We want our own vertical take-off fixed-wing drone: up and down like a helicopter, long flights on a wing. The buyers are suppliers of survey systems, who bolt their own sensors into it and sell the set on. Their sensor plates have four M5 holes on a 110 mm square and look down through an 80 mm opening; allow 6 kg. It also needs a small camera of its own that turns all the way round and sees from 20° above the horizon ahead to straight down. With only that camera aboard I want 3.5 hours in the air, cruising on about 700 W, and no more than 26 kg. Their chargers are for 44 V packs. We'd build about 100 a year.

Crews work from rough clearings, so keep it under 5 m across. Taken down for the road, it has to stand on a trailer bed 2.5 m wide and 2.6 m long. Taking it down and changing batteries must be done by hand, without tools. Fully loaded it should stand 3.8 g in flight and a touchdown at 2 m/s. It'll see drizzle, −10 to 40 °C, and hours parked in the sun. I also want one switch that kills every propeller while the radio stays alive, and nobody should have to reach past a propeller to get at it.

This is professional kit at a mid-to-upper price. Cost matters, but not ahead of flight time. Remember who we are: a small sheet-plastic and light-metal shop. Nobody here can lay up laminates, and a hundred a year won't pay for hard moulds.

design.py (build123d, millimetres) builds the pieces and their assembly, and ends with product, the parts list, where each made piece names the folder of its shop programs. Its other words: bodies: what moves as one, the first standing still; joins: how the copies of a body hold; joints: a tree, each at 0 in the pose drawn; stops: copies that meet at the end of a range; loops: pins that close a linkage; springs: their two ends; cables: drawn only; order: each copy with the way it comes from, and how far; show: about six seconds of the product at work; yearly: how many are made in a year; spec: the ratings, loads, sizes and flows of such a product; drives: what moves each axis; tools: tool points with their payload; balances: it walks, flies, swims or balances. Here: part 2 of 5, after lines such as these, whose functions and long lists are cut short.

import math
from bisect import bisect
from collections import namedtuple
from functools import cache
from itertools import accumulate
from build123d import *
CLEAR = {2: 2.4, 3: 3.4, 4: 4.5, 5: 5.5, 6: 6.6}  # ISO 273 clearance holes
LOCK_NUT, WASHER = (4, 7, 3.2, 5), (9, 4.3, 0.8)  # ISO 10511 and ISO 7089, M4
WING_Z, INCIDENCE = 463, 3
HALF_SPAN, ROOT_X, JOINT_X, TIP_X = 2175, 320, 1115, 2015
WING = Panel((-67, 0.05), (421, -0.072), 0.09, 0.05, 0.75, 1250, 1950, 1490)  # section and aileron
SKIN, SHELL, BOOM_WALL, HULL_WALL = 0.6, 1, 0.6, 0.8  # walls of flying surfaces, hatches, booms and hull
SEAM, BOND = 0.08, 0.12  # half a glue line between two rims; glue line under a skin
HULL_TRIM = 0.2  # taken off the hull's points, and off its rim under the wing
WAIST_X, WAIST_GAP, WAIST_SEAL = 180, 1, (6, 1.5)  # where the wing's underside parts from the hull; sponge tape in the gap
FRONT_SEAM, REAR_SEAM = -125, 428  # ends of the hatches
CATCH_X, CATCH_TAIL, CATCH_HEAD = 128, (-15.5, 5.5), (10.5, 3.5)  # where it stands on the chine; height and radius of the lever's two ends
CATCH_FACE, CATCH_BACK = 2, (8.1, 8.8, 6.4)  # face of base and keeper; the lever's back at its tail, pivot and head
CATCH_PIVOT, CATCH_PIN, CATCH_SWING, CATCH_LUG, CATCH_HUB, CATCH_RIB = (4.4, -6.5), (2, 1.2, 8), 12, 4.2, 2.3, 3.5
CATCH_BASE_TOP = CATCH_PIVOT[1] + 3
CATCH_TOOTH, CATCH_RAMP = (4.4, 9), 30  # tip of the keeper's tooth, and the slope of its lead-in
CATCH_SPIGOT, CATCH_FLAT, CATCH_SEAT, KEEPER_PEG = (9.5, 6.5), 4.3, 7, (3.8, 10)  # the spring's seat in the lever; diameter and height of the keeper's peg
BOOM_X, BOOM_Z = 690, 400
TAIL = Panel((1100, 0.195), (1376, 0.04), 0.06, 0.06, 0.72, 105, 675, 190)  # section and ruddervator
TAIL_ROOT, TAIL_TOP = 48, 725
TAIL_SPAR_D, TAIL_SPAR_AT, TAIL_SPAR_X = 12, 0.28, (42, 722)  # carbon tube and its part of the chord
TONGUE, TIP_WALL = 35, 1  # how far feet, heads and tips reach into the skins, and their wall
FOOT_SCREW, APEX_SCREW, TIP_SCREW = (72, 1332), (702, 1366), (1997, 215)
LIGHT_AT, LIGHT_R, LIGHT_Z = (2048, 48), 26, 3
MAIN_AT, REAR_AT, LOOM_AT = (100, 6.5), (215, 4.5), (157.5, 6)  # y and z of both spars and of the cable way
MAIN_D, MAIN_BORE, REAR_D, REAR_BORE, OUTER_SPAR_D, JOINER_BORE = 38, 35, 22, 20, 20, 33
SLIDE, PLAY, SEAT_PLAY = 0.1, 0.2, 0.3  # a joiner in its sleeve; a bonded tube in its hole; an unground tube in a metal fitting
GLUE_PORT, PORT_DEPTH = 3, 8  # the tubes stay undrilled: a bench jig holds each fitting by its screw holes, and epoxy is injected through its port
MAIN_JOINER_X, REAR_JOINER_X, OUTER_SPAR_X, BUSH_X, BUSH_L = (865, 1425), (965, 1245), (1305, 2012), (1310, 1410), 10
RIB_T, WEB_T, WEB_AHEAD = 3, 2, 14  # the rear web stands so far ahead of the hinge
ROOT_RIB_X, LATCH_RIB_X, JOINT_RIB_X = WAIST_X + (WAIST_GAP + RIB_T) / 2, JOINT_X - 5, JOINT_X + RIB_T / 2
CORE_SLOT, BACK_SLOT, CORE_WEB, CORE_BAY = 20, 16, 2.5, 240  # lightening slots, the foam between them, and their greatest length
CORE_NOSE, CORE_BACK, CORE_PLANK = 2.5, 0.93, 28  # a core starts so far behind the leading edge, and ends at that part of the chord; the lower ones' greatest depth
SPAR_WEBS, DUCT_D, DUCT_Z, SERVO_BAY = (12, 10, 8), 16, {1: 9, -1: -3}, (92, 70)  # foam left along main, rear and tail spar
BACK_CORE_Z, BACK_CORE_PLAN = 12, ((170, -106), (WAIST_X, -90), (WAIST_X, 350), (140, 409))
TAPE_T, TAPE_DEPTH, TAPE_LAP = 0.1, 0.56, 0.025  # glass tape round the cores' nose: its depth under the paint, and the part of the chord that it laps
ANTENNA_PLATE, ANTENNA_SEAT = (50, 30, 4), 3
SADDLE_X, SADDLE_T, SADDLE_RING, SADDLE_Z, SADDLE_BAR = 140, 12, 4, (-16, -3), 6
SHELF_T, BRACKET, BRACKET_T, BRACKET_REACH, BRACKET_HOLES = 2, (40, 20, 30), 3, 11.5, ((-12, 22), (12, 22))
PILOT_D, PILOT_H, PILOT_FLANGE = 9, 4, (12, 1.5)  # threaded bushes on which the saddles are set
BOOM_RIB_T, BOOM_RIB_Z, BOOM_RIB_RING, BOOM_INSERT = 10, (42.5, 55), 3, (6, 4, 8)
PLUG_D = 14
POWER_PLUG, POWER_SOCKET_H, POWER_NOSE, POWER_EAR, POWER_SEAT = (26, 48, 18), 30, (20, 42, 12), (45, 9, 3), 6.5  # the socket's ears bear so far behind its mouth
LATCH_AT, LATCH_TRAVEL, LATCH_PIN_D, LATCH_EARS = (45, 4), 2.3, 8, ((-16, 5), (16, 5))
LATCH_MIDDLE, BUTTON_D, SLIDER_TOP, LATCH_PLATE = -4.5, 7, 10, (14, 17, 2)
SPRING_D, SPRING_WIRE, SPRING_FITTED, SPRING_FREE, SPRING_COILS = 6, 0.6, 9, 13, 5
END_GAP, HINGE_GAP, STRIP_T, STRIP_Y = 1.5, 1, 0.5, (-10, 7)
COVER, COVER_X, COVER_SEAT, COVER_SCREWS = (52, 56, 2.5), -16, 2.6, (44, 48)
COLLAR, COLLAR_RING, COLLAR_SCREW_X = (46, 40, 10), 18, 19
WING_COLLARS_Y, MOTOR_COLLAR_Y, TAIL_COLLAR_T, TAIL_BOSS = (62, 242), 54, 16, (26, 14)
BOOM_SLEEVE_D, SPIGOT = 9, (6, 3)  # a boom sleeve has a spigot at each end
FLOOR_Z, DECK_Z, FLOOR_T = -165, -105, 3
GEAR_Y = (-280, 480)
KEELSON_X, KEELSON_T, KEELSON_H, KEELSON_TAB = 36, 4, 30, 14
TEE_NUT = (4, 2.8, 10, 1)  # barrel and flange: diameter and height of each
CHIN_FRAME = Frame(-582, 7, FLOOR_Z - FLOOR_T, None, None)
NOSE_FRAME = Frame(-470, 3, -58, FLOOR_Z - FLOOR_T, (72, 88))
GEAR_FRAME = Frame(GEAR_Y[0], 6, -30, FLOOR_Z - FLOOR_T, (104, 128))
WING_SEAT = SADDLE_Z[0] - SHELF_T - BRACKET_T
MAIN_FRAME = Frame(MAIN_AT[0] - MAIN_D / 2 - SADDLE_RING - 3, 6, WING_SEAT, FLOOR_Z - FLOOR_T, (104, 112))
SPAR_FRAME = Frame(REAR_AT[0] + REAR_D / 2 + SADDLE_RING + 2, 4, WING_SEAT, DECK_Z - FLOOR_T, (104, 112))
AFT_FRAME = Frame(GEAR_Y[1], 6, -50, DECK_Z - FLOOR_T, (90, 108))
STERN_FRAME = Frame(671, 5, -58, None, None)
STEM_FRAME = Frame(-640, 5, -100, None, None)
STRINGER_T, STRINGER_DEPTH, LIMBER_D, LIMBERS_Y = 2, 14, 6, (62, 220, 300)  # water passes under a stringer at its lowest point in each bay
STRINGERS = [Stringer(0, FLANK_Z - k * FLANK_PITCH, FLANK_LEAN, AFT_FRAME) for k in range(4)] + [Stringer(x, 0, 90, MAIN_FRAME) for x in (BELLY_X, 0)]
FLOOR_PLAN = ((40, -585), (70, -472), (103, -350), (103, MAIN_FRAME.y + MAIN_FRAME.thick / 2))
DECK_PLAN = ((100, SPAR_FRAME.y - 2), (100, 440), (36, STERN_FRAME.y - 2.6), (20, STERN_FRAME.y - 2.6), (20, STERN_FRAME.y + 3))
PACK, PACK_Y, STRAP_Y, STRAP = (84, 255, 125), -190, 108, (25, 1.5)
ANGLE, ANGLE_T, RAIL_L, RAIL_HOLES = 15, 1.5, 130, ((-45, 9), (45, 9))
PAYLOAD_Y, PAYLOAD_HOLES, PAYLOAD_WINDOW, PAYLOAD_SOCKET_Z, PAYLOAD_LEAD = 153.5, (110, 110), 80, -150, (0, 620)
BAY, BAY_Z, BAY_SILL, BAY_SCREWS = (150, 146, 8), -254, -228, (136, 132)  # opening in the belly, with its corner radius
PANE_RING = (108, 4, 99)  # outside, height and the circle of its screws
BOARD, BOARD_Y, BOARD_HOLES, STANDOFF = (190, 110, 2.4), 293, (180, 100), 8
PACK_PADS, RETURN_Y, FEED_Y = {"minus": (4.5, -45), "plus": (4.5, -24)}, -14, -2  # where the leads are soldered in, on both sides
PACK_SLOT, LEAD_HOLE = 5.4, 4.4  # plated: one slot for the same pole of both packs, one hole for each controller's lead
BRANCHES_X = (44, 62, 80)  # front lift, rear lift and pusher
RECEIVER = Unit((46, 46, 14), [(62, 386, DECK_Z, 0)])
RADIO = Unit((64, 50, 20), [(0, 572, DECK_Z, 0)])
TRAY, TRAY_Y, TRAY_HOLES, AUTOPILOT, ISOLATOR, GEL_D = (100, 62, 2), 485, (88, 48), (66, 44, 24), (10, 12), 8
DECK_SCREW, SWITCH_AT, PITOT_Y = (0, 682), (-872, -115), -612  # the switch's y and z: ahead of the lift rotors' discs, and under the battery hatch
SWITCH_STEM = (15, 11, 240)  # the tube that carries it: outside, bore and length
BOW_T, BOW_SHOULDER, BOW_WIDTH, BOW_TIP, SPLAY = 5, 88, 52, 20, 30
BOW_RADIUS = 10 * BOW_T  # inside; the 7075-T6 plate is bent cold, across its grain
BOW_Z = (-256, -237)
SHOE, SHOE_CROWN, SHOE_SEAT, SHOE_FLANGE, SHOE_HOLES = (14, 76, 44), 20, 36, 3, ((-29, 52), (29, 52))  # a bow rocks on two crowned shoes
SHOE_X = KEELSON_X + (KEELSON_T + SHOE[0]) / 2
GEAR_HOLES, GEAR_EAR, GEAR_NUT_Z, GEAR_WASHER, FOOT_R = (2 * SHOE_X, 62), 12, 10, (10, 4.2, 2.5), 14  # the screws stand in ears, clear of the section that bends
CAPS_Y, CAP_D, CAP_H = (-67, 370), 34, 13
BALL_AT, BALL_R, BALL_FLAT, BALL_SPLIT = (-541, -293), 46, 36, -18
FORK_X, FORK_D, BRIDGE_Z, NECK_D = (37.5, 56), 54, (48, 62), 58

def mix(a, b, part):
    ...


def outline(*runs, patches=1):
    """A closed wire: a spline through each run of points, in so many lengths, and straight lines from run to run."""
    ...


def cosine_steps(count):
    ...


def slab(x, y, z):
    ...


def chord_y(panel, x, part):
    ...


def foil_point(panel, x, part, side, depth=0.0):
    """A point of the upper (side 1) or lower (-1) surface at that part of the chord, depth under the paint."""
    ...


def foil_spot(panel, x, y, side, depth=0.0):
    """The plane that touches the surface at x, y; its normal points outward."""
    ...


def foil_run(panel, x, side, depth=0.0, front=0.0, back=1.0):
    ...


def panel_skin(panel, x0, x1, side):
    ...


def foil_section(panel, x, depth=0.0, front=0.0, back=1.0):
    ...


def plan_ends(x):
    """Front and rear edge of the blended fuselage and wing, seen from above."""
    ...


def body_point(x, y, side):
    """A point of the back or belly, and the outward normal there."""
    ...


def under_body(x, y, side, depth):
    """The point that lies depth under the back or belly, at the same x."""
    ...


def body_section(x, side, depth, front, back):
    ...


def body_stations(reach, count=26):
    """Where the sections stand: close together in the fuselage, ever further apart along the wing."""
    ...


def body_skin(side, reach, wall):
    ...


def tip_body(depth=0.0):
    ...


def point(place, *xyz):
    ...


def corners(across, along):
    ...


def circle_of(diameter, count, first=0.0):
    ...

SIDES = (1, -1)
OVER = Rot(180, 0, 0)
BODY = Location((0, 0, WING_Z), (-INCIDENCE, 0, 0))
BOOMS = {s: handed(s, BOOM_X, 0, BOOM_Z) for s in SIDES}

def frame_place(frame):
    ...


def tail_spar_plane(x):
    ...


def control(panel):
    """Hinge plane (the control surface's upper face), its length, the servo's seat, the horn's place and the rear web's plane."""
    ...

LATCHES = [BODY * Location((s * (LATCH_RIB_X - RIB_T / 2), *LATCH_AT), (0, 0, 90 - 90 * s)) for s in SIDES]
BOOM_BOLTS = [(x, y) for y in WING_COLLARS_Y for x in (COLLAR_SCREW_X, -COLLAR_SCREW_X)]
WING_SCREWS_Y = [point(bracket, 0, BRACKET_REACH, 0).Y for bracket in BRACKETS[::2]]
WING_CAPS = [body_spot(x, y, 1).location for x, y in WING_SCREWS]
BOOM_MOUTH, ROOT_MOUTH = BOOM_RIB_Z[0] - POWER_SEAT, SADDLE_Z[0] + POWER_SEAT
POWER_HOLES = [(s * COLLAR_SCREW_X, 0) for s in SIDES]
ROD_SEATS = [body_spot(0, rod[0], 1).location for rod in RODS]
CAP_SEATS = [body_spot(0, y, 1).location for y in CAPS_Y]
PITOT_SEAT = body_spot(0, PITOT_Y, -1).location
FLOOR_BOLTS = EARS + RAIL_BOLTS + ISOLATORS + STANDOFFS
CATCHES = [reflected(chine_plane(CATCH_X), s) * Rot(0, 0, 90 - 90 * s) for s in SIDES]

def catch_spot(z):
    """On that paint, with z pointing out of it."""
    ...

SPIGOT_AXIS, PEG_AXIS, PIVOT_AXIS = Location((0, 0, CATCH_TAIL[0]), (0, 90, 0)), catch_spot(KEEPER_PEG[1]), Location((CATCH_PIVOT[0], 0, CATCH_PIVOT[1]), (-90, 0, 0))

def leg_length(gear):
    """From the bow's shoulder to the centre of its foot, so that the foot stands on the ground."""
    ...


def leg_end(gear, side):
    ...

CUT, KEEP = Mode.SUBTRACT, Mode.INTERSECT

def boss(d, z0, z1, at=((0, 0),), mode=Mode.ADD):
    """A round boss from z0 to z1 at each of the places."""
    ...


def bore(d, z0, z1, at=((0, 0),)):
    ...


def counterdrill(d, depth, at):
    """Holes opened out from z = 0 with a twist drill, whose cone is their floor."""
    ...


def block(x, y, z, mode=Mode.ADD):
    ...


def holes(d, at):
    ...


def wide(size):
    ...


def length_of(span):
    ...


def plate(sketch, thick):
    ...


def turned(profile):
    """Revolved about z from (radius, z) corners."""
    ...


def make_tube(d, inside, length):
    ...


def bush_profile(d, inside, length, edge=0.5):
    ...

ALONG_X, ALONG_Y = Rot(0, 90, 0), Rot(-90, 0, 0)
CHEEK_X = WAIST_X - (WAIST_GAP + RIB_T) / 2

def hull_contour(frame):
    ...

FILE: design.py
def make_cheek():
    """Stiffens the hull's rim beside the root rib; it stands in a fillet of glue"""
    lower = [(p.Y, p.Z) for p in body_section(CHEEK_X + RIB_T / 2, -1, HULL_WALL, 0.02, 0.97)]
    upper = [(lower[-1][0], -1), (330, -10), (SPAR_FRAME.y + 20, WING_SEAT), (MAIN_FRAME.y - 20, WING_SEAT), (-40, -14), (lower[0][0], -1)]
    with BuildSketch() as face:
        add(Face(outline(lower, *[[corner] for corner in upper])))
        with Locations((10, -40), (PAYLOAD_Y - 35, -42), (PAYLOAD_Y + 35, -42)):
            SlotOverall(60, 20, mode=CUT)
    return plate(face.sketch, RIB_T)


def make_cheek_seal():
    width, thick = WAIST_SEAL
    lower, upper = ([(p.Y, p.Z) for p in body_section(ROOT_RIB_X + RIB_T / 2, -1, depth, 0.03, 0.93)] for depth in (1, 1 + width))
    with BuildSketch() as face:
        add(Face(outline(lower, upper[::-1])))
    return plate(face.sketch, thick)


def stringer_place(stringer, side=1):
    """With x pointing at the hull; the stringer's middle lies half its thickness above."""
    return Location((side * stringer.x, 0, stringer.z), (0, 90 - side * (90 - stringer.lean), 0)) * Pos(0, 0, -STRINGER_T / 2)


def stringer_frames(stringer):
    return [frame for frame in (GEAR_FRAME, MAIN_FRAME, SPAR_FRAME, AFT_FRAME) if frame.y <= stringer.last.y]


def stringer_edge(stringer, y):
    """x and y of a stringer's square edge on the hull, less the glue line."""
    middle, inboard, outboard = Plane(stringer_place(stringer)).offset(STRINGER_T / 2), 0, WAIST_X
    for _ in range(20):
        p, n = body_point((inboard + outboard) / 2, y, -1)
        inset = (HULL_WALL + max(BOND, 0.06 + abs(n.dot(middle.z_dir)) * STRINGER_T / 2)) / (1 - n.Y ** 2)
        edge = p - Vector(n.X, 0, n.Z) * inset - middle.origin
        inboard, outboard = (inboard, p.X) if edge.dot(middle.z_dir) > 0 else (p.X, outboard)
    return edge.dot(middle.x_dir), y


def hull_stringer(stringer):
    """Keeps the hull's flat panels from buckling between the wing and the legs. It is halved into each bulkhead"""
    front, back = GEAR_FRAME.y - GEAR_FRAME.thick / 2, stringer.last.y + stringer.last.thick / 2
    outer = [stringer_edge(stringer, mix(front, back, k / 40)) for k in range(41)]
    with BuildSketch() as face:
        add(Face(outline(outer, [(x - STRINGER_DEPTH, y) for x, y in outer[::-1]])))
        for frame in stringer_frames(stringer):
            with Locations(Pos(stringer_edge(stringer, frame.y)) * Pos(BOND - STRINGER_DEPTH / 2, 0)):
                Rectangle(STRINGER_DEPTH, frame.thick + 2 * BOND, align=(Align.MAX, Align.CENTER), mode=CUT)
        holes(LIMBER_D, [stringer_edge(stringer, y) for y in LIMBERS_Y if y < back])
    return plate(face.sketch, STRINGER_T)


def make_top_stringer():
    return hull_stringer(STRINGERS[0])


def make_upper_stringer():
    return hull_stringer(STRINGERS[1])


def make_lower_stringer():
    return hull_stringer(STRINGERS[2])


def make_bilge_stringer():
    return hull_stringer(STRINGERS[3])


def make_belly_stringer():
    return hull_stringer(STRINGERS[4])


def make_keel_stringer():
    return hull_stringer(STRINGERS[5])


def bulkhead(frame, windows=(), gear=None):
    """Windows are x, lower edge, width and height"""
    with BuildSketch() as face:
        add(Face(hull_contour(frame)))
        if frame.opening:
            low, high = frame.opening
            Polygon((-low, frame.sill), (low, frame.sill), (high, frame.top + 1), (-high, frame.top + 1), align=None, mode=CUT)
        for x, z, width, height in windows:
            with Locations((x, z + height / 2)):
                RectangleRounded(width, height, 6, mode=CUT)
        if gear is not None:
            with Locations(*[(s * SHOE_X, BOW_Z[gear]) for s in SIDES]):
                Rectangle(SHOE[0] + 2 * PLAY, 2 * SHOE_SEAT, mode=CUT)
        if frame != NOSE_FRAME:
            with Locations(*[(s * KEELSON_X, frame.sill) for s in SIDES]):
                Rectangle(KEELSON_T + 2 * BOND, 2 * (KEELSON_TAB + BOND), mode=CUT)
        for stringer in STRINGERS:
            if frame in stringer_frames(stringer):
                notch = point(stringer_place(stringer), *stringer_edge(stringer, frame.y), STRINGER_T / 2)
                with Locations(*[Location((s * notch.X, notch.Z), -s * stringer.lean) for s in SIDES]):
                    Rectangle(STRINGER_DEPTH, STRINGER_T + 2 * BOND, mode=CUT)
        if frame in (MAIN_FRAME, SPAR_FRAME):
            Rectangle(2 * (CHEEK_X - BOND) - RIB_T, 600, mode=KEEP)
            holes(CLEAR[4], [(s * SADDLE_X + x, WING_SEAT + BRACKET_T - drop) for s in SIDES for x, drop in BRACKET_HOLES])
            with Locations(*[(s * SADDLE_X, WING_SEAT) for s in SIDES]):
                SlotOverall(PILOT_FLANGE[0] + 4, 8, mode=CUT)
        if frame == SPAR_FRAME:
            holes(PLUG_D + PLAY, [(0, PAYLOAD_SOCKET_Z)])
    return plate(face.sketch, frame.thick)


def make_nose_bulkhead():
    return bulkhead(NOSE_FRAME, [(0, -205, 70, 22)])


def make_gear_bulkhead():
    return bulkhead(GEAR_FRAME, [(0, -228, 44, 38)], 0)


def make_main_bulkhead():
    return bulkhead(MAIN_FRAME, [(x, BAY_SILL, 48, 38) for x in (-2 * KEELSON_X, 0, 2 * KEELSON_X)] + [(s * 136, -112, 26, 52) for s in SIDES])


def make_spar_bulkhead():
    return bulkhead(SPAR_FRAME, [(s * x, z, 80, 42) for x, z in ((50, BAY_SILL), (60, -174)) for s in SIDES])


def make_aft_bulkhead():
    return bulkhead(AFT_FRAME, [(0, -200, 44, 66)] + [(s * 76, -150, 30, 28) for s in SIDES], 1)


def bevelled_frame(frame):
    """A bulkhead whose edge follows the tapering hull."""
    return Solid.make_loft([hull_contour(frame._replace(y=frame.y + frame.thick / 2 - z, thick=0)).moved(Pos(0, 0, z)) for z in (0, frame.thick)], True)


def make_stern_bulkhead():
    with BuildPart() as frame:
        add(bevelled_frame(STERN_FRAME))
        with BuildSketch():
            with Locations((0, DECK_Z - FLOOR_T + 11)):
                RectangleRounded(54, 22, 6)
            with Locations((0, DECK_Z - 32)):
                Circle(21)
        extrude(amount=STERN_FRAME.thick, mode=CUT)
    return frame.part


def make_stem_frame():
    """Bonded across the nose. Its boss holds the switch's stem, and water passes through the notch in its foot"""
    seat = [(0, SWITCH_AT[1])]
    with BuildPart() as frame:
        add(bevelled_frame(STEM_FRAME))
        block(wide(12), (-200, -148), (0, STEM_FRAME.thick), CUT)
        boss(22, 0, 30, seat)
        bore(SWITCH_STEM[0] + PLAY, 0, 30, seat)
    return frame.part


def make_switch_stem():
    """Bonded through the hull's nose into its frame; the stop switch is screwed into its mouth"""
    d, inside, length = SWITCH_STEM
    with BuildPart() as stem:
        boss(d, -length, 0)
        bore(inside, -length, 0)
        bore(12, -21, 0)
    return stem.part


def make_chin_frame():
    """Props the floor ahead of the gimbal, and steadies the pitot's stem"""
    with BuildPart() as frame:
        add(bevelled_frame(CHIN_FRAME).moved(BODY.inverse() * frame_place(CHIN_FRAME)))
        with BuildSketch(Plane.XY.offset(CHIN_FRAME.top)):
            Polygon((-6, PITOT_Y + 6), (6, PITOT_Y + 6), (20, CHIN_FRAME.y), (-20, CHIN_FRAME.y), align=None)
        extrude(amount=-9)
        boss(14, -9.5, -3, [PITOT_SEAT])
        bore(6.3, -14, 0, [PITOT_SEAT])
    return frame.part


def keelson_face(gear, frame):
    """From a wing bulkhead through a gear bulkhead. It carries the floor, and takes a bow's fore-and-aft moment from its shoe"""
    y, aft, top, low = GEAR_Y[gear], 2 * gear - 1, frame.sill, BOW_Z[gear] + SHOE_SEAT
    tab, shoulder, reach = frame.y - aft * frame.thick / 2, frame.y + aft * (frame.thick / 2 + BOND), aft * (SHOE[1] / 2 + 3)
    with BuildSketch() as face:
        Polygon((tab, top), (tab, top - KEELSON_TAB), (shoulder, top - KEELSON_TAB), (shoulder, top - KEELSON_H), (y - 3 * reach, top - KEELSON_H),
                (y - reach, low), (y + reach, low), (y + reach, top), align=None)
        with Locations((y, top - KEELSON_TAB)):
            Rectangle(GEAR_FRAME.thick + 2 * BOND, 100, align=(Align.CENTER, Align.MAX), mode=CUT)
        holes(CLEAR[4], [(y + along, BOW_Z[gear] + z) for along, z in SHOE_HOLES])
    return face.sketch


def make_keelson():
    with BuildSketch() as face:
        add(keelson_face(0, MAIN_FRAME))
        with Locations(*[(PACK_Y + s * STRAP_Y, MAIN_FRAME.sill) for s in SIDES]):
            SlotOverall(STRAP[0] + 8, 2 * (STRAP[1] + 1), mode=CUT)
    return plate(face.sketch, KEELSON_T)


def make_aft_keelson():
    return plate(keelson_face(1, SPAR_FRAME), KEELSON_T)


def make_bay_frame():
    """Lines the belly's opening; its four posts hang by their tenons in the windows of both wing bulkheads"""
    width, length, corner = BAY
    sill = BAY_SILL - BAY_Z
    with BuildPart() as frame:
        with BuildSketch():
            RectangleRounded(*BAY)
            RectangleRounded(width - 4, length - 4, corner - 2, mode=CUT)
        extrude(amount=sill)
        boss(12, 0, sill + 8, corners(*BAY_SCREWS))
        for x, y in corners(*BAY_SCREWS):
            block((x - 5, x + 5), (y, y + math.copysign(17, y)), (sill, sill + 8))
        bore(6, 0, 14, corners(*BAY_SCREWS))
    return frame.part


def make_payload_tray():
    """The payload is bolted to it on the bench, and goes in with it from below"""
    with BuildSketch() as face:
        RectangleRounded(*BAY)
        holes(CLEAR[5], corners(*BAY_SCREWS) + corners(*PAYLOAD_HOLES))
        holes(PAYLOAD_WINDOW, [(0, 0)])
        holes(2, circle_of(PANE_RING[2], 4))
    return plate(face.sketch, TRAY[2])


def make_pane_ring():
    """Holds the pane under the tray, and comes off with it for a thermal sensor"""
    outside, height, pcd = PANE_RING
    with BuildPart() as ring:
        boss(outside, 0, height)
        bore(PAYLOAD_WINDOW + 4, 0, height)
        bore(PAYLOAD_WINDOW + 10 + PLAY, height - PANE_T, height)
        bore(CLEAR[2], 0, height, circle_of(pcd, 4))
    return ring.part


def make_wing_bracket():
    """Lies over a bulkhead's top edge, and is bolted to its face"""
    length, over, down = BRACKET
    with BuildPart() as bracket:
        block(wide(length), (0, over), (0, BRACKET_T))
        block(wide(length), (0, BRACKET_T), (0, down))
        bore(PILOT_D, 0, BRACKET_T, [(0, BRACKET_REACH)])
        bore(CLEAR[4], 0, BRACKET_T, [Pos(x, 0, z) * ALONG_Y for x, z in BRACKET_HOLES])
    return bracket.part


PILOT_R, PILOT_TOP = (PILOT_D - SLIDE) / 2, BRACKET_T + SHELF_T + PILOT_H
WING_BUSH = ((3, -PILOT_FLANGE[1]), (PILOT_FLANGE[0] / 2, -PILOT_FLANGE[1]), (PILOT_FLANGE[0] / 2, 0), (PILOT_R, 0), (PILOT_R, PILOT_TOP - 1.5), (PILOT_R - 0.8, PILOT_TOP), (3, PILOT_TOP))


def make_wing_bush():
    return turned(WING_BUSH)


def make_socket_shelf():
    """Spaces a side's two wing bushes, and carries the power socket between them"""
    front, back = WING_SCREWS_Y
    with BuildSketch() as face:
        with Locations((0, (front + back) / 2)):
            SlotCenterToCenter(back - front, PILOT_D + 7, rotation=90)
        with Locations(Location((0, LOOM_AT[0]), 90)):
            RectangleRounded(POWER_EAR[0], POWER_PLUG[1] + 12, 8)
            Rectangle(POWER_PLUG[0] + 0.6, POWER_PLUG[1] + 0.6, mode=CUT)
            holes(2.3, POWER_HOLES)
        holes(PILOT_D + SLIDE, [(0, y) for y in WING_SCREWS_Y])
    return plate(face.sketch, SHELF_T)


def floor(plan, z, windows, round_holes=()):
    with BuildSketch() as face:
        Polygon(*plan, *[(-x, y) for x, y in plan[::-1]], align=None)
        holes(TEE_NUT[0], [(p.position.X, p.position.Y) for p in FLOOR_BOLTS if abs(p.position.Z - z) < 1])
        for x, y, width, length in windows:
            with Locations((x, y)):
                RectangleRounded(width, length, min(8, width / 4), mode=CUT)
        for d, at in round_holes:
            holes(d, at)
    return plate(face.sketch, FLOOR_T)


def make_main_floor():
    straps = [(x, PACK_Y + y, 4, STRAP[0] + 3) for x, y in corners(2 * PACK[0] + STRAP[1], 2 * STRAP_Y)]
    lightening = [(x, y, width, length) for x, width in ((-62, 32), (0, 52), (62, 32)) for y, length in ((PACK_Y - 42, 64), (PACK_Y + 42, 64), (12, 96))] + [(0, -408, 110, 26), (0, -345, 52, 70), (0, -80, 52, 40)]
    return floor(FLOOR_PLAN, FLOOR_Z, straps + lightening, [(NECK_D + 8, [(0, BALL_AT[0])])])


def make_avionics_deck():
    return floor(DECK_PLAN, DECK_Z, [(x, BOARD_Y, width, 80) for x, width in ((-64, 40), (0, 56), (64, 40))] + [(0, TRAY_Y, 56, 70), (*RADIO.places[0][:2], 50, 42), (*RECEIVER.places[0][:2], 36, 38)], [(10, [PAYLOAD_LEAD])])


def make_battery_rail():
    with BuildPart() as rail:
        block(wide(RAIL_L), (0, ANGLE), (0, ANGLE_T))
        block(wide(RAIL_L), (0, ANGLE_T), (0, ANGLE))
        bore(CLEAR[3], 0, ANGLE_T, RAIL_HOLES)
    return rail.part


def make_autopilot_tray():
    with BuildSketch() as face:
        RectangleRounded(*TRAY[:2], 6)
        holes(CLEAR[3], corners(*TRAY_HOLES))
        holes(22, [(-16, 0), (16, 0)])
    return plate(face.sketch, TRAY[2])


def make_power_board():
    with BuildSketch() as face:
        Rectangle(*BOARD[:2])
        holes(3.2, corners(*BOARD_HOLES))
        holes(LEAD_HOLE, [(s * x, y) for s in SIDES for x in BRANCHES_X for y in (RETURN_Y, FEED_Y)])
        for x, y in PACK_PADS.values():
            SlotCenterPoint((0, y), (x, y), PACK_SLOT, mode=CUT)
    return plate(face.sketch, BOARD[2])


# ================================================================ Hatch catches
# An upright rocker on each side of the nose. The hatch's tongue goes under the wing's skin, and its nose is pressed down until
# both levers snap over their keepers. Thumbs on the levers' tails free it again.

def catch_outline(grow=0.0):
    """A teardrop, seen from outside."""
    (low, large), (high, small) = CATCH_TAIL, CATCH_HEAD
    lean = math.degrees(math.asin((large - small) / (high - low)))
    with BuildSketch(Plane.YZ) as drop:
        with BuildLine():
            head = CenterArc((0, high), small + grow, lean, 180 - 2 * lean)
            tail = CenterArc((0, low), large + grow, 180 - lean, 180 + 2 * lean)
            Line(head @ 1, tail @ 0)
            Line(tail @ 1, head @ 0)
        make_face()
    return drop.sketch


def bedded(z0, z1, gap, face):
    """A side view between two heights, from a line that follows the paint to a flat face."""
    bed = [tuple(point(catch_spot(mix(z0, z1, k / 8)), 0, 0, gap)) for k in range(9)]
    return Face(outline(bed, [(face, 0, bed[-1][2])], [(face, 0, bed[0][2])]))


def spigot_section(play=0.0):
    with BuildSketch(Plane(SPIGOT_AXIS).offset(CATCH_FACE / 2)) as section:
        Circle(CATCH_SPIGOT[0] / 2 + play)
        Rectangle(2 * (CATCH_FLAT + play), 20, mode=KEEP)
    return section.sketch


def make_catch_base():
    """Its flatted spigot holds the spring, and is bonded through the hull into a post"""
    with BuildPart() as base:
        extrude(bedded(CATCH_TAIL[0] - 8, CATCH_BASE_TOP, PLAY, CATCH_FACE), 8, both=True)
        extrude(catch_outline(0.5), 10, both=True, mode=KEEP)
        extrude(spigot_section(), -CATCH_SPIGOT[1])
        with BuildSketch(Plane.XZ):
            with Locations(CATCH_PIVOT):
                Circle(CATCH_HUB)
                Rectangle(CATCH_PIVOT[0] - CATCH_FACE, 2 * CATCH_HUB, align=(Align.MAX, Align.CENTER))
            with Locations((CATCH_FACE, CATCH_TAIL[0])):
                Rectangle(CATCH_RIB, CATCH_PIVOT[1] - CATCH_TAIL[0], align=Align.MIN)
        extrude(amount=CATCH_LUG / 2, both=True)
        bore(CATCH_PIN[0], *wide(CATCH_LUG), [PIVOT_AXIS])
        bore(SPRING_D + 0.6, CATCH_SEAT - SPRING_FITTED, CATCH_SEAT, [SPIGOT_AXIS])
    return base.part


def make_catch_lever():
    (x, z), (reach, tooth) = CATCH_PIVOT, CATCH_TOOTH
    low, high, swing = CATCH_TAIL[0] - CATCH_TAIL[1], sum(CATCH_HEAD), math.radians(CATCH_SWING)
    heel = x + (CATCH_FACE - x + (z - low) * math.sin(swing)) / math.cos(swing)  # meets the base at the end of the swing
    brow = CATCH_FACE + (high - tooth - 1) * math.tan(math.radians(CATCH_RAMP))
    with BuildPart() as lever:
        with BuildSketch(Plane.XZ):
            with BuildLine():
                back = ThreePointArc(*zip(CATCH_BACK, (low - SEAM, z, high + SEAM)))
                Polyline(back @ 1, (brow, high + SEAM), (CATCH_FACE, tooth + 1), (CATCH_FACE, tooth / 2), (CATCH_FACE + SEAT_PLAY, z), (heel, low), (heel, low - SEAM), back @ 0)
            make_face()
        extrude(amount=8, both=True)
        extrude(catch_outline(), 10, mode=KEEP)
        fillet(lever.faces().sort_by(Axis.X)[-1].edges(), 1)
        slot = wide(CATCH_LUG + 2 * PLAY)
        block((0, reach + SEAT_PLAY), slot, (z, tooth + SEAM / 2), CUT)
        block((0, CATCH_SEAT), slot, (CATCH_TAIL[0], CATCH_BASE_TOP), CUT)
        bore(CATCH_PIN[0] + PLAY, -8, 8, [PIVOT_AXIS])
        bore(SPRING_D + 0.6, 0, CATCH_SEAT, [SPIGOT_AXIS])
    return lever.part


def make_catch_keeper():
    """Pegged and bonded on the hatch's shoulder. Its tooth stands in the lever's slot, which holds it down and fore and aft."""
    reach, tooth = CATCH_TOOTH
    root = tooth - 1 - (reach - CATCH_FACE) / math.tan(math.radians(CATCH_RAMP))
    with BuildPart() as keeper:
        extrude(bedded(1, sum(CATCH_HEAD) + 1, PLAY, CATCH_FACE), 8, both=True)
        extrude(catch_outline(), 10, both=True, mode=KEEP)
        with BuildSketch(Plane.XZ):
            Polygon((CATCH_FACE, root), (reach, tooth - 1), (reach, tooth), (CATCH_FACE, tooth), align=None)
        extrude(amount=CATCH_LUG / 2, both=True)
        boss(KEEPER_PEG[0], -2 * SHELL, 1, [PEG_AXIS])
    return keeper.part


def make_left_hatch_post():
    """Bonded in the corner between hull and nose bulkhead, behind a catch"""
    z, face = CATCH_TAIL[0], NOSE_FRAME.y + NOSE_FRAME.thick / 2 + BOND
    with BuildPart() as seat:
        extrude(bedded(z - 10, z + 6.5, -HULL_WALL - PLAY, -12), 20, both=True)
        extrude(spigot_section(BOND), -CATCH_SPIGOT[1] - 1, mode=CUT)
    with BuildPart() as post:
        add(seat.part.moved(CATCHES[0]))
        block(wide(400), (face, face + 17), wide(400), KEEP)
    return post.part


def make_right_hatch_post():
    return mirror(make_left_hatch_post(), Plane.YZ)

# ================================================================ Landing gear

def make_gear_shoe():
    """Bolted to a keelson, under a bulkhead; the bow's nuts lie in its hexagonal wells"""
    width, length, height = SHOE
    with BuildPart() as shoe:
        with BuildSketch():
            RectangleRounded(width, length, 3)
        extrude(amount=SHOE_HOLES[0][1] + 7)
        with BuildSketch(Plane.XZ):
            SlotOverall(200, 2 * SHOE_CROWN, rotation=90, align=(Align.MIN, Align.CENTER))
        extrude(amount=length, both=True, mode=KEEP)
        block((SHOE_FLANGE - width / 2, width), wide(length), (height, 100), CUT)
        block(wide(width), wide(GEAR_FRAME.thick + 2 * PLAY), (SHOE_SEAT, 100), CUT)
        for end in SIDES:
            block((SHOE_FLANGE - width / 2, width / 2 - 1.5), (end * 5, end * 25), (7, height), CUT)
        nuts = [(0, end * GEAR_HOLES[1] / 2) for end in SIDES]
        with BuildSketch(Plane.XY.offset(GEAR_NUT_Z)):
            with Locations(*nuts):
                RegularPolygon(LOCK_NUT[1] / 2 + BOND, 6, major_radius=False, rotation=90)
        extrude(amount=100, mode=CUT)
        bore(CLEAR[4], 0, GEAR_NUT_Z, nuts)
        bore(CLEAR[4], -width, 0, [Pos(0, *hole) * ALONG_X for hole in SHOE_HOLES])
    return shoe.part


BOW_BEND = (BOW_RADIUS + BOW_T / 2) * math.tan(math.radians(45 - SPLAY / 2))  # from the shoulder to the end of its bend
BOW_STRAIGHT = 22  # parallel lengths at both ends of a leg's taper
BOW_EDGE = 0.3  # the cut edges are broken, for the hand, the paint and the spring's life


def bow_ears():
    with BuildSketch() as ears:
        Rectangle(2 * (BOW_SHOULDER - BOW_BEND), BOW_WIDTH)
        with Locations(*[(s * SHOE_X, 0) for s in SIDES]):
            SlotCenterToCenter(GEAR_HOLES[1], GEAR_EAR, rotation=90)
        fillet([v for v in ears.vertices() if abs(abs(v.X) - SHOE_X) < GEAR_EAR and abs(v.Y) < BOW_WIDTH / 2 + 1], 4)
        holes(5, corners(*GEAR_HOLES))
    return ears.sketch


def gear_bow(gear):
    feet = [leg_end(gear, s).position for s in SIDES]
    with BuildPart() as bow:
        with BuildSketch(Plane.XZ):
            with BuildLine():
                FilletPolyline((feet[0].X, feet[0].Z), (BOW_SHOULDER, -BOW_T / 2), (-BOW_SHOULDER, -BOW_T / 2), (feet[1].X, feet[1].Z), radius=BOW_RADIUS + BOW_T / 2)
            trace(line_width=BOW_T)
        extrude(amount=BOW_WIDTH / 2, both=True)
        top = leg_length(gear) - BOW_BEND - BOW_STRAIGHT
        with BuildSketch(*[Plane(leg_end(gear, s) * Plane.YZ.location) for s in SIDES]):
            Polygon((BOW_TIP / 2, -1), (BOW_WIDTH, -1), (BOW_WIDTH, top), (BOW_WIDTH / 2, top), (BOW_TIP / 2, BOW_STRAIGHT), align=None)
            mirror(about=Plane.YZ)
        extrude(amount=BOW_T, both=True, mode=CUT)
        extrude(bow_ears(), -BOW_T)
        broad = [f for f in bow.faces() if f.area > 300 and abs(f.normal_at().Y) < 0.01]
        edges = [edge for face in broad for edge in face.outer_wire().edges()]
        chamfer([edge for edge in edges if edges.count(edge) == 1], BOW_EDGE)
    return bow.part


def make_front_bow():
    return gear_bow(0)


def make_rear_bow():
    return gear_bow(1)


def make_rubber_foot():
    with BuildPart() as foot:
        with BuildSketch(Plane.XZ):
            with BuildLine():
                CenterArc((0, 0), FOOT_R, -90, 90)
                Polyline((FOOT_R, 0), (FOOT_R - 1.5, 18), (0, 18), (0, -FOOT_R))
            make_face()
        revolve(axis=Axis.Z)
        block(wide(BOW_T + 0.1), wide(BOW_TIP + 0.1), (0, 18), CUT)
    return foot.part


# ================================================================ Wing

TOP_HOLES = [(6.5, seat) for seat in ROD_SEATS] + [(12.2, seat) for seat in CAP_SEATS + WING_CAPS]


def make_centre_top_skin():
    with BuildPart() as skin:
        add(body_skin(1, JOINT_X - SEAM, SKIN))
        block(wide(2 * HALF_SPAN), (FRONT_SEAM + SEAM, REAR_SEAM - SEAM), (HULL_TRIM / 2, 200), KEEP)
        for d, place in TOP_HOLES:
            bore(d, -5, 5, [place])
    return skin.part


def belly_holes(side):
    """For the boom's sleeves and for the latch button."""
    boom = BODY.inverse() * BOOMS[side]
    button = BODY.inverse() * LATCHES[SIDES.index(side)] * Pos(LATCH_MIDDLE, 0, -19) * OVER
    return [(BOOM_SLEEVE_D + 1, boom * Pos(x, y, 39) * OVER) for x, y in BOOM_BOLTS] + [(BUTTON_D + 1, button)]


def power_window(x):
    """Inside the pylon; the connector is screwed in and taken out through it"""
    with BuildSketch() as window:
        with Locations((x, LOOM_AT[0])):
            RectangleRounded(POWER_EAR[0] + 1, POWER_PLUG[1] + 6, 8)
    return window.sketch


@cache
def make_left_centre_belly_skin():
    with BuildPart() as skin:
        add(body_skin(-1, JOINT_X - SEAM, SKIN))
        block((WAIST_X + WAIST_GAP / 2, HALF_SPAN), (FRONT_SEAM, REAR_SEAM - SEAM), (-200, 10), KEEP)
        extrude(power_window(BOOM_X), -50, mode=CUT)
        for d, place in belly_holes(1):
            bore(d, -5, 5, [place])
    return skin.part


def make_right_centre_belly_skin():
    return mirror(make_left_centre_belly_skin(), Plane.YZ)


def skin_windows(panel, side):
    """The control surface's bay and, in the lower skin, the servo's hatch."""
    c = control(panel)
    sweep_back = math.degrees(math.atan2(c.hinge.x_dir.Y, c.hinge.x_dir.X))
    hinge, servo = (Location((p.origin.X, p.origin.Y), sweep_back) for p in (c.hinge, c.servo))
    with BuildSketch() as windows:
        with Locations(hinge * Pos(c.length / 2, 50 - HINGE_GAP / 2)):
            RectangleRounded(c.length, 100, 4.2)
        if side < 0:
            with Locations(servo * Pos(COVER_X, 0)):
                RectangleRounded(COVER[0] + 1, COVER[1] + 1, 4.5)
    return windows.sketch


def skin_holes(panel, screws):
    return [(3.2, foil_spot(panel, *at, 1).location * Rot(0, 0, 90)) for at in screws]


def flying_skin(panel, x0, x1, side, screws=()):
    with BuildPart() as skin:
        add(panel_skin(panel, x0, x1, side))
        extrude(skin_windows(panel, side), 50, both=True, mode=CUT)
        for d, place in skin_holes(panel, screws):
            bore(d, -3, 3, [place])
    return skin.part


@cache
def make_left_outer_top_skin():
    return flying_skin(WING, JOINT_X, TIP_X, 1, [TIP_SCREW])


def make_right_outer_top_skin():
    return mirror(make_left_outer_top_skin(), Plane.YZ)


@cache
def make_left_outer_belly_skin():
    return flying_skin(WING, JOINT_X, TIP_X, -1)


def make_right_outer_belly_skin():
    return mirror(make_left_outer_belly_skin(), Plane.YZ)


def rib(runs, bores):
    """Between an upper and a lower line. Bores are (diameter, (y, z))"""
    upper, lower = ([(p.Y, p.Z) for p in run] for run in runs)
    with BuildSketch() as face:
        add(Face(outline(lower, upper[::-1])))
        for d, at in bores:
            holes(d, [at])
    return plate(face.sketch, RIB_T)


def wing_rib(x, bores):
    return rib([foil_run(WING, x + RIB_T / 2, side, SKIN + BOND, 0.012, CORE_BACK) for side in SIDES], bores)


SPAR_BORES = [(MAIN_D + PLAY, MAIN_AT), (REAR_D + PLAY, REAR_AT)]
JOINER_BORES = [(MAIN_BORE + SLIDE, MAIN_AT), (REAR_BORE + SLIDE, REAR_AT), (LATCH_PIN_D + 2 + PLAY, LATCH_AT)]


def make_antenna_plate():
    with BuildSketch() as face:
        RectangleRounded(*ANTENNA_PLATE[:2], BACK_SLOT / 2 + 1)
        holes(6.5, [(0, 0)])
    return plate(face.sketch, ANTENNA_PLATE[2])


def make_root_rib():
    """Bonded to both skins and both spars, where the wing's underside ends beside the hull."""
    lightening = [(60, (-45, -9)), (78, (32, -11)), (58, (264, -12)), (42, (322, -9)), (24, (364, -6))]
    return rib([body_section(ROOT_RIB_X + RIB_T / 2, side, SKIN + BOND, 0.006, 0.97) for side in SIDES], SPAR_BORES + lightening + [(64, (LOOM_AT[0] + 3, -12))])


def make_latch_rib():
    screws = [(3.2, (LATCH_AT[0] + y, LATCH_AT[1] + z)) for y, z in LATCH_EARS]
    return wing_rib(LATCH_RIB_X, SPAR_BORES + screws + [(PLUG_D + PLAY, LOOM_AT), (LATCH_PIN_D + 0.4, LATCH_AT)])


def make_joint_rib():
    return wing_rib(JOINT_RIB_X, JOINER_BORES + [(PLUG_D + PLAY, LOOM_AT)])


def rear_web(panel):
    """Closes the panel ahead of its control surface"""
    c = control(panel)

    def edge(along, side):
        at = c.web.from_local_coords((along, 0, 0))
        return along, foil_spot(panel, at.X, at.Y, side, SKIN + BOND).origin.Z
    with BuildSketch() as face:
        Polygon(edge(0, -1), edge(c.length, -1), edge(c.length, 1), edge(0, 1), align=None)
    return plate(face.sketch, WEB_T)


def make_wing_web():
    return rear_web(WING)


def make_tail_web():
    return rear_web(TAIL)


def fitting_face(spars, ring, screws_y, lugs_z, bar_z):
    """A ring on each spar, a bar between them, and a lug outside each for a screw."""
    rings = [(d / 2 + ring, Vector(*at)) for d, at in zip((MAIN_D, REAR_D), spars)]
    (front, _), (back, _) = spars
    with BuildSketch() as face:
        for r, at in rings:
            with Locations(at):
                Circle(r)
        for (y0, y1), (z0, z1) in (((screws_y[0] - 7, front), lugs_z), ((front, back), bar_z), ((back - 8, screws_y[1] + 7), lugs_z)):
            with Locations((y0, z0)):
                Rectangle(y1 - y0, z1 - z0, align=Align.MIN)
        with Locations((0, lugs_z[0])):
            Rectangle(600, 20, align=(Align.CENTER, Align.MAX), mode=CUT)
        fillet([v for v in face.vertices() if v.Y > lugs_z[0] + 1 and any(abs((Vector(v) - at).length - r) < 0.01 and abs(v.Y - at.Y) > 0.01 for r, at in rings)], 4.5)
        for d, at in zip((MAIN_D, REAR_D), spars):
            holes(d + SEAT_PLAY, [at])
    return face.sketch


def on_edge(thick, y, z):
    """On a fitting's underside, with z pointing up into it."""
    return Pos(y, z, thick / 2) * ALONG_Y


BAR_Z = ROOT_MOUTH + POWER_PLUG[2]
SADDLE_SCREWS = [on_edge(SADDLE_T, y, SADDLE_Z[0]) for y in WING_SCREWS_Y]
SADDLE_EARS = [on_edge(SADDLE_T, LOOM_AT[0] + y, BAR_Z) for y, _ in POWER_HOLES]
SADDLE_PORT = Location((*MAIN_AT, SADDLE_T / 2), (0, -90, 0))


def saddle_face():
    return fitting_face((MAIN_AT, REAR_AT), SADDLE_RING, WING_SCREWS_Y, SADDLE_Z, (BAR_Z, BAR_Z + SADDLE_BAR))


def make_saddle():
    """Bonded on both spars, set on two bushes, and screwed down from above the wing"""
    with BuildPart() as part:
        extrude(saddle_face(), SADDLE_T)
        bore(CLEAR[6], 0, length_of(SADDLE_Z), SADDLE_SCREWS)
        counterdrill(PILOT_D + PLAY, PILOT_H + 0.5, SADDLE_SCREWS)
        bore(3, 0, SADDLE_BAR, SADDLE_EARS)
        bore(GLUE_PORT, 0, MAIN_D, [SADDLE_PORT])
    return part.part


def make_wing_cap():
    """Shuts the hole over a wing screw"""
    return turned(((0, -4), (6.2, -4), (6.2, 0), (7.5, 0), (7, 0.4), (0, 0.4)))


BOOM_SPARS = [(p.Y, p.Z - BOOM_Z) for p in (point(BODY, 0, *at) for at in (MAIN_AT, REAR_AT))]
HARD_POINT_SCREWS = [on_edge(BOOM_RIB_T, y, BOOM_RIB_Z[0]) for y in WING_COLLARS_Y]
HARD_POINT_EAR = on_edge(BOOM_RIB_T, LOOM_AT[0], BOOM_RIB_Z[0])
HARD_POINT_PORT = Pos(*BOOM_SPARS[0], BOOM_RIB_T / 2) * Rot(0, 0, -INCIDENCE) * Rot(0, -90, 0)


def hard_point_face():
    return fitting_face(BOOM_SPARS, BOOM_RIB_RING, WING_COLLARS_Y, BOOM_RIB_Z, (BOOM_RIB_Z[0], BOOM_RIB_Z[0] + SADDLE_BAR))


def make_hard_point():
    """Bonded on both spars; a boom hangs from each pair"""
    with BuildPart() as part:
        extrude(hard_point_face(), BOOM_RIB_T)
        bore(BOOM_INSERT[0], 0, length_of(BOOM_RIB_Z), HARD_POINT_SCREWS)
        bore(SPIGOT[0] + PLAY, 0, SPIGOT[1] + 0.5, HARD_POINT_SCREWS)
        bore(3, 0, SADDLE_BAR, [HARD_POINT_EAR])
        bore(GLUE_PORT, 0, MAIN_D, [HARD_POINT_PORT])
    return part.part


SPAR_BUSH = bush_profile(JOINER_BORE - SLIDE, OUTER_SPAR_D + SLIDE, BUSH_L)


def make_spar_bush():
    return turned(SPAR_BUSH)


def tongue_sleeve(panel, x, reach, front, back):
    """The plug that goes into a panel's open end, and the room in it."""
    start = -reach * (3 / TONGUE)
    plug = Solid.extrude(Face(foil_section(panel, x, SKIN + BOND, front, back)).moved(Pos(start)), reach - start)
    room = Solid.extrude(Face(foil_section(panel, x, SKIN + BOND + TIP_WALL, front + 0.01, back - 0.02)).moved(Pos(start * 2)), reach - start * 3)
    return plug, room


def light_seat(grow=0.0):
    with BuildSketch() as seat:
        with Locations((LIGHT_AT[0], LIGHT_AT[1] - 20)):
            SlotCenterToCenter(40, 2 * (LIGHT_R + grow), rotation=90)
    return Solid.extrude(seat.face().moved(Pos(0, 0, -30)), (0, 0, 60))


LAMP = Pos(LIGHT_AT[0], LIGHT_AT[1] + LIGHT_R, LIGHT_Z) * ALONG_Y


@cache
def make_left_wing_tip():
    plug, room = tongue_sleeve(WING, TIP_X, Vector(-TONGUE, 0, 0), 0.2, 0.82)
    spar_seat = Solid.make_cylinder(OUTER_SPAR_D / 2 + 1.5, 56, Plane.YZ.shift_origin((0, *MAIN_AT)).offset(TIP_X - 50))
    spar_web = slab((TIP_X - 50, TIP_X + 6), (MAIN_AT[0] - 3, MAIN_AT[0] + 3), wide(80))
    screw_seat = slab((TIP_SCREW[0] - 4, TIP_SCREW[0] + 4), (TIP_SCREW[1] - 5, TIP_SCREW[1] + 4), wide(80))
    with BuildPart() as tip:
        add(tip_body())
        add(tip_body(TIP_WALL).cut(light_seat(2)), mode=CUT)
        add(plug.cut(room.cut(spar_seat, spar_web, screw_seat)))
        add(light_seat(SEAM), mode=CUT)
        bore(OUTER_SPAR_D + 0.3, TIP_X - 50, TIP_X + 4, [Pos(0, *MAIN_AT) * ALONG_X])
        bore(2.3, -11, 0, [foil_spot(WING, *TIP_SCREW, 1).location])
        bore(8.4, -2, 4, [LAMP])
    return tip.part


def make_right_wing_tip():
    return mirror(make_left_wing_tip(), Plane.YZ)


@cache
def make_red_lens():
    to_middle = Pos(-LIGHT_AT[0])
    with BuildPart() as lens:
        add(tip_body().moved(to_middle))
        add(light_seat().moved(to_middle), mode=KEEP)
        bore(8.2, -12, 1, [to_middle * LAMP])
    return lens.part


def make_green_lens():
    return mirror(make_red_lens(), Plane.YZ)


# ================================================================ Foam cores
# An upper and a lower core of rigid foam meet on the chord plane. Glass tape round their noses laps the leading edge's seam, and their webs
# carry the skins at every slot's width. Skins, cores and spars are bonded at 35 C, so that the skins lie in slight tension.
# The spars hold them to length with 0.2 MPa a kelvin: 9 MPa of tension at -10 C, and 5 MPa of thrust at 60 C, where 7 would ripple them over a slot.

# The flat face lies at base, and the room is bounded by the skin. Rows of slots and channels (diameter, y, z, from and to x)
# run along the frame's x. Pockets are (face, depth).
Core = namedtuple("Core", "side base room plan frame slot rows channels pockets")
WING_ROWS = [LOOM_AT[0] + k * (CORE_SLOT + CORE_WEB) + math.copysign(SPAR_WEBS[k > 0] - CORE_WEB, k) * (abs(k) > 2) for k in range(-12, 13)]


def core_room(runs, side):
    return Solid.make_loft([outline(run, *[[(p.X, p.Y, -side * 10)] for p in (run[-1], run[0])]) for run in runs], len(runs) == 2)


def core_window(place, width, length, slot=CORE_SLOT):
    with BuildSketch() as window:
        with Locations(place):
            RectangleRounded(width, length, slot / 2 + 0.5)
    return window.face()


def core_plan(wire, windows):
    with BuildSketch() as plan:
        add(Face(wire))
        add(windows, mode=CUT)
    return plan.face()


def servo_bay(panel):
    seat = control(panel).servo
    place = Location((seat.origin.X, seat.origin.Y), math.degrees(math.atan2(seat.x_dir.Y, seat.x_dir.X)))
    return core_window(place * Pos(COVER_X - 11), *SERVO_BAY)


def nose_corner(panel, x):
    return [(x, chord_y(panel, x, 0) + CORE_NOSE)]


def web_corner(panel, x):
    return [(x, chord_y(panel, x, panel.hinge) - WEB_AHEAD - WEB_T - BOND)]


def back_core():
    """Over the fuselage, between the root ribs."""
    front, back = BACK_CORE_PLAN[0][1] - 4, BACK_CORE_PLAN[-1][1] + 4
    room = core_room([[under_body(x, mix(front, back, s), 1, SKIN + BOND) for s in cosine_steps(24)] for x in range(-WAIST_X - 4, WAIST_X + 5, 8)], 1)
    windows = [core_window(Pos(s * SADDLE_X, PAYLOAD_Y), BACK_SLOT + 2, length_of(WING_SCREWS_Y) + 22, BACK_SLOT) for s in SIDES]
    windows += [core_window(Pos(0, point(seat, 0, 0, -5).Y), ANTENNA_PLATE[0] + 2 * BOND, ANTENNA_PLATE[1] + 2 * PLAY, BACK_SLOT) for seat in ROD_SEATS]
    windows += [core_window(Pos(0, y), 20, 20, BACK_SLOT) for y in CAPS_Y]
    plan = core_plan(outline(*[[(s * x, y)] for s in SIDES for x, y in BACK_CORE_PLAN[::s]]), windows)
    rows = [MAIN_AT[0] + (k + 0.5) * (BACK_SLOT + CORE_WEB) for k in range(-12, 17)]
    return Core(1, BACK_CORE_Z, room, plan, Location(), BACK_SLOT, rows, [(d, *at, -WAIST_X - 10, WAIST_X + 10) for d, at in SPAR_BORES], [])


def centre_core(side):
    x0, x1 = ROOT_RIB_X + RIB_T / 2 + BOND, LATCH_RIB_X - RIB_T / 2 - BOND
    stations = [x for x in body_stations(JOINT_X, 40) if x > x0 - 10]
    room = core_room([body_section(x, side, SKIN + BOND, 0.0003, CORE_BACK + 0.02) for x in stations], side)
    fillet_x = [mix(x0, ROOT_X, k / 16) for k in range(17)]
    nose = [(x, plan_ends(x)[0] + CORE_NOSE * math.hypot(1, plan_ends(x + 0.5)[0] - plan_ends(x - 0.5)[0])) for x in fillet_x]
    wire = outline(nose, nose_corner(WING, x1), [(x1, chord_y(WING, x1, CORE_BACK))], [(x, mix(*plan_ends(x), CORE_BACK)) for x in fillet_x[::-1]])
    latch = core_window(Pos(x1, LATCH_AT[0]), 30, 50)
    boom = [(core_window(Pos(BOOM_X, sum(ys) / 2), 2 * COLLAR_SCREW_X + BOOM_RIB_T + 4, length_of(ys)), depth) for ys, depth in (((48, 256), 12), ((66, 236), 20), ((72, 128), 30))]
    channels = [(d, *at, x0 - 10, x1 + 10) for d, at in (*SPAR_BORES, (DUCT_D, (LOOM_AT[0], DUCT_Z[side])))]
    return Core(side, side * SEAM, room, core_plan(wire, [latch] + [boom[0][0]] * (side < 0)), Location(), CORE_SLOT, WING_ROWS, channels, boom * (side > 0))


def outer_core(side):
    x0, x1, notch, corner = JOINT_X + RIB_T + BOND, TIP_X - TONGUE - 0.5, WING.start - 12, CORE_SLOT / 2 + 1
    room = core_room([foil_run(WING, x, side, SKIN + BOND, 0.0003, CORE_BACK + 0.02) for x in (x0 - 5, x1 + 5)], side)
    face = Face(outline(nose_corner(WING, x0), nose_corner(WING, x1), web_corner(WING, x1), web_corner(WING, notch), *[[(x, chord_y(WING, x, CORE_BACK))] for x in (notch, x0)]))
    wire = face.fillet_2d(corner, [face.vertices().sort_by_distance((*web_corner(WING, notch)[0], 0))[0]]).outer_wire()
    ends = [x + corner for x in (MAIN_JOINER_X[1], REAR_JOINER_X[1], REAR_JOINER_X[1])]
    windows = [core_window(Pos(x, y), 2 * corner, max(d + 2, 2 * corner)) for x, (d, (y, _)) in zip(ends, JOINER_BORES)]
    channels = [(d + PLAY / 2, *at, x0 - 10, x) for x, (d, at) in zip(ends, JOINER_BORES)]
    channels += [(OUTER_SPAR_D + PLAY, *MAIN_AT, ends[0], x1 + 10), (DUCT_D, *LOOM_AT, x0 - 10, x1 + 10)]
    bay = servo_bay(WING)
    return Core(side, side * SEAM, room, core_plan(wire, windows + [bay] * (side < 0)), Location(), CORE_SLOT, WING_ROWS, channels, [(bay, 9)] * (side > 0))


def tail_core():
    """The upper core of one panel is the lower one of the other."""
    x0, x1, spar = TAIL_ROOT + TONGUE + BOND, TAIL_TOP - TONGUE, tail_spar_plane(0)
    room = core_room([foil_run(TAIL, x, 1, SKIN + BOND, 0.0003, TAIL.hinge) for x in (x0 - 5, x1 + 5)], 1)
    plan = core_plan(outline(nose_corner(TAIL, x0), nose_corner(TAIL, x1), web_corner(TAIL, x1), web_corner(TAIL, x0)), [servo_bay(TAIL)])
    frame = Location((0, spar.origin.Y), math.degrees(math.atan2(spar.z_dir.Y, spar.z_dir.X)))
    rows = [s * ((SPAR_WEBS[2] + CORE_SLOT) / 2 + k * (CORE_SLOT + CORE_WEB)) for s in SIDES for k in range(4)]
    return Core(1, SEAM, room, plan, frame, CORE_SLOT, rows, [(TAIL_SPAR_D + PLAY, 0, 0, x0 - 10, x1 + 20), (DUCT_D, rows[1] - 1, 0, x0 - 10, TAIL.horn - 30)], [])


def core_slots(core):
    """Both centres of every slot. A row stops a web's width short of the core's edges and windows."""
    reach, step, plan, slots = core.slot / 2 + CORE_WEB, core.slot + CORE_WEB, core.plan.moved(core.frame.inverse()), []
    rim = [edge @ (k / count) for edge in plan.edges() for count in [math.ceil(edge.length / 2)] for k in range(count + 1)]
    for row in core.rows:
        barred = sorted((p.X - run, p.X + run) for p in rim if abs(p.Y - row) < reach for run in [math.sqrt(reach ** 2 - (p.Y - row) ** 2)])
        for start, (end, _) in zip(accumulate((x for _, x in barred), max), barred[1:]):
            if end - start > 4 and plan.is_inside(((start + end) / 2, row)):
                count = math.ceil((end - start) / CORE_BAY)
                marks = [mix(start, end + step, k / count) for k in range(count + 1)]
                slots += [(point(core.frame, a, row, 0), point(core.frame, b - step, row, 0)) for a, b in zip(marks, marks[1:])]
    return slots


def foam_core(core):
    with BuildPart() as part:
        with BuildSketch(Plane.XY.offset(core.base)):
            add(core.plan)
            add([SlotCenterPoint((a + b) / 2, b, core.slot, mode=Mode.PRIVATE) for a, b in core_slots(core)], mode=CUT)
        extrude(amount=60 if core.side > 0 else -CORE_PLANK)
        for d, y, z, x0, x1 in core.channels:
            with BuildSketch(Plane(core.frame * Plane.YZ.offset(x0).location)):
                SlotCenterPoint((y, z - core.side * 20), (y, z), d)
            extrude(amount=x1 - x0, mode=CUT)
        for face, depth in core.pockets:
            extrude(face, depth, dir=(0, 0, 1), mode=CUT)
        add(core.room, mode=KEEP)
    return part.part


def make_back_core():
    return foam_core(back_core())


@cache
def make_left_centre_top_core():
    return foam_core(centre_core(1))


def make_right_centre_top_core():
    return mirror(make_left_centre_top_core(), Plane.YZ)


@cache
def make_left_centre_belly_core():
    return foam_core(centre_core(-1))


def make_right_centre_belly_core():
    return mirror(make_left_centre_belly_core(), Plane.YZ)


@cache
def make_left_outer_top_core():
    return foam_core(outer_core(1))


def make_right_outer_top_core():
    return mirror(make_left_outer_top_core(), Plane.YZ)


@cache
def make_left_outer_belly_core():
    return foam_core(outer_core(-1))


def make_right_outer_belly_core():
    return mirror(make_left_outer_belly_core(), Plane.YZ)


@cache
def make_right_tail_core():
    return foam_core(tail_core())


def make_left_tail_core():
    return mirror(make_right_tail_core(), Plane.YZ)


@cache
def nose_tape(panel, x0, x1):
    """Laid wet round both cores; each skin is bonded on it with a lap of ten walls or more."""
    def section(x):
        outer, inner = ([foil_point(panel, x, TAPE_LAP * (k / 15) ** 2, math.copysign(1, k), depth) for k in range(-15, 16, 2)] for depth in (TAPE_DEPTH, TAPE_DEPTH + TAPE_T))
        return outline(outer, inner[::-1], patches=3)
    with BuildPart() as tape:
        add(Solid.make_loft([section(x0), section(x1)], True))
    return tape.part


def make_left_centre_nose_tape():
    return nose_tape(WING, ROOT_X + 20, LATCH_RIB_X - RIB_T)


def make_right_centre_nose_tape():
    return mirror(make_left_centre_nose_tape(), Plane.YZ)


def make_left_outer_nose_tape():
    return nose_tape(WING, JOINT_RIB_X + RIB_T, TIP_X - TONGUE)


def make_right_outer_nose_tape():
    return mirror(make_left_outer_nose_tape(), Plane.YZ)


def make_tail_nose_tape():
    return nose_tape(TAIL, TAIL_ROOT + TONGUE + 1, TAIL_TOP - TONGUE)


# ================================================================ Wing latch

def make_latch_housing():
    """Open toward the rib, so that the slider's lugs need not snap in"""
    roof = SLIDER_TOP + SPRING_FITTED
    with BuildPart() as housing:
        block((-12, 0), wide(22), (-11, 14))
        with BuildSketch(Plane.YZ):
            with Locations((0, LATCH_EARS[0][1])):
                SlotCenterToCenter(2 * LATCH_EARS[1][0], 8)
        extrude(amount=-11)
        block((-10, 0), wide(10), (14, roof + 1.5))
        block((-9, 0), wide(18), (-11, SLIDER_TOP + LATCH_TRAVEL), CUT)
        block((-5.3, 0), wide(22), (-7, LATCH_TRAVEL - 2.5), CUT)
        block((LATCH_MIDDLE, 0), wide(SPRING_D + 0.6), (0, roof), CUT)
        bore(SPRING_D + 0.6, 0, roof, [(LATCH_MIDDLE, 0)])
        bore(LATCH_PIN_D + 1.4, -12, 0, [ALONG_X])
        bore(2.3, -11, 0, [Pos(0, *ear) * ALONG_X for ear in LATCH_EARS])
    return housing.part


def make_latch_slider():
    with BuildPart() as slider:
        block((-8.7, -0.3), wide(17.4), (-13, SLIDER_TOP))
        block((-5, -0.3), wide(21.6), (-7, -3))
        boss(BUTTON_D, -22.5, -13, [(LATCH_MIDDLE, 0)])
        fillet(slider.edges().sort_by(Axis.Z)[0], 1)
        block((-0.3 - LATCH_PLATE[2], 0), wide(LATCH_PLATE[0] + PLAY), [z - 1 for z in wide(LATCH_PLATE[1] + PLAY)], CUT)
        with BuildSketch(Plane.YZ):
            with Locations((0, -LATCH_TRAVEL / 2)):
                SlotCenterToCenter(LATCH_TRAVEL, LATCH_PIN_D + 2, rotation=90)
        extrude(amount=-9, mode=CUT)
    return slider.part


def make_latch_plate():
    with BuildSketch() as face:
        with Locations((0, -1)):
            RectangleRounded(*LATCH_PLATE[:2], 1)
        holes(LATCH_PIN_D + 1.6, [(0, -LATCH_TRAVEL)])
    return plate(face.sketch, LATCH_PLATE[2])


# Conical nose, catch groove, collar, and a shank with two glue grooves. It is bonded with the wing pushed home, which sets the catch.
GLUE_GROOVES, GLUE_GROOVE_R = (14, 22), 3.4
LATCH_PIN = ((0, -11.5), (1.5, -11.5), (4, -3.9), (4, -2.8), (2.2, -2.8), (2.2, 0.3), (4, 0.3), (4, 3.5), (5.5, 3.5), (5.5, 6.5), (3.95, 6.5),
             *[corner for z in GLUE_GROOVES for corner in ((3.95, z), (GLUE_GROOVE_R, z), (GLUE_GROOVE_R, z + 2), (3.95, z + 2))], (3.95, 29.5), (3.45, 30), (0, 30))


def make_latch_pin():
    return turned(LATCH_PIN)


def make_latch_spring():
    return make_tube(SPRING_D, SPRING_D - 2 * SPRING_WIRE, SPRING_FITTED)


# ================================================================ Control surfaces

def flap_chord(panel, along):
    """From the hinge to the trailing edge, so far along the hinge."""
    a, b = (control(panel).hinge.to_local_coords(foil_point(panel, x, 1, 1)) for x in (panel.start, panel.end))
    return mix(a.Y, b.Y, (along - a.X) / (b.X - a.X))
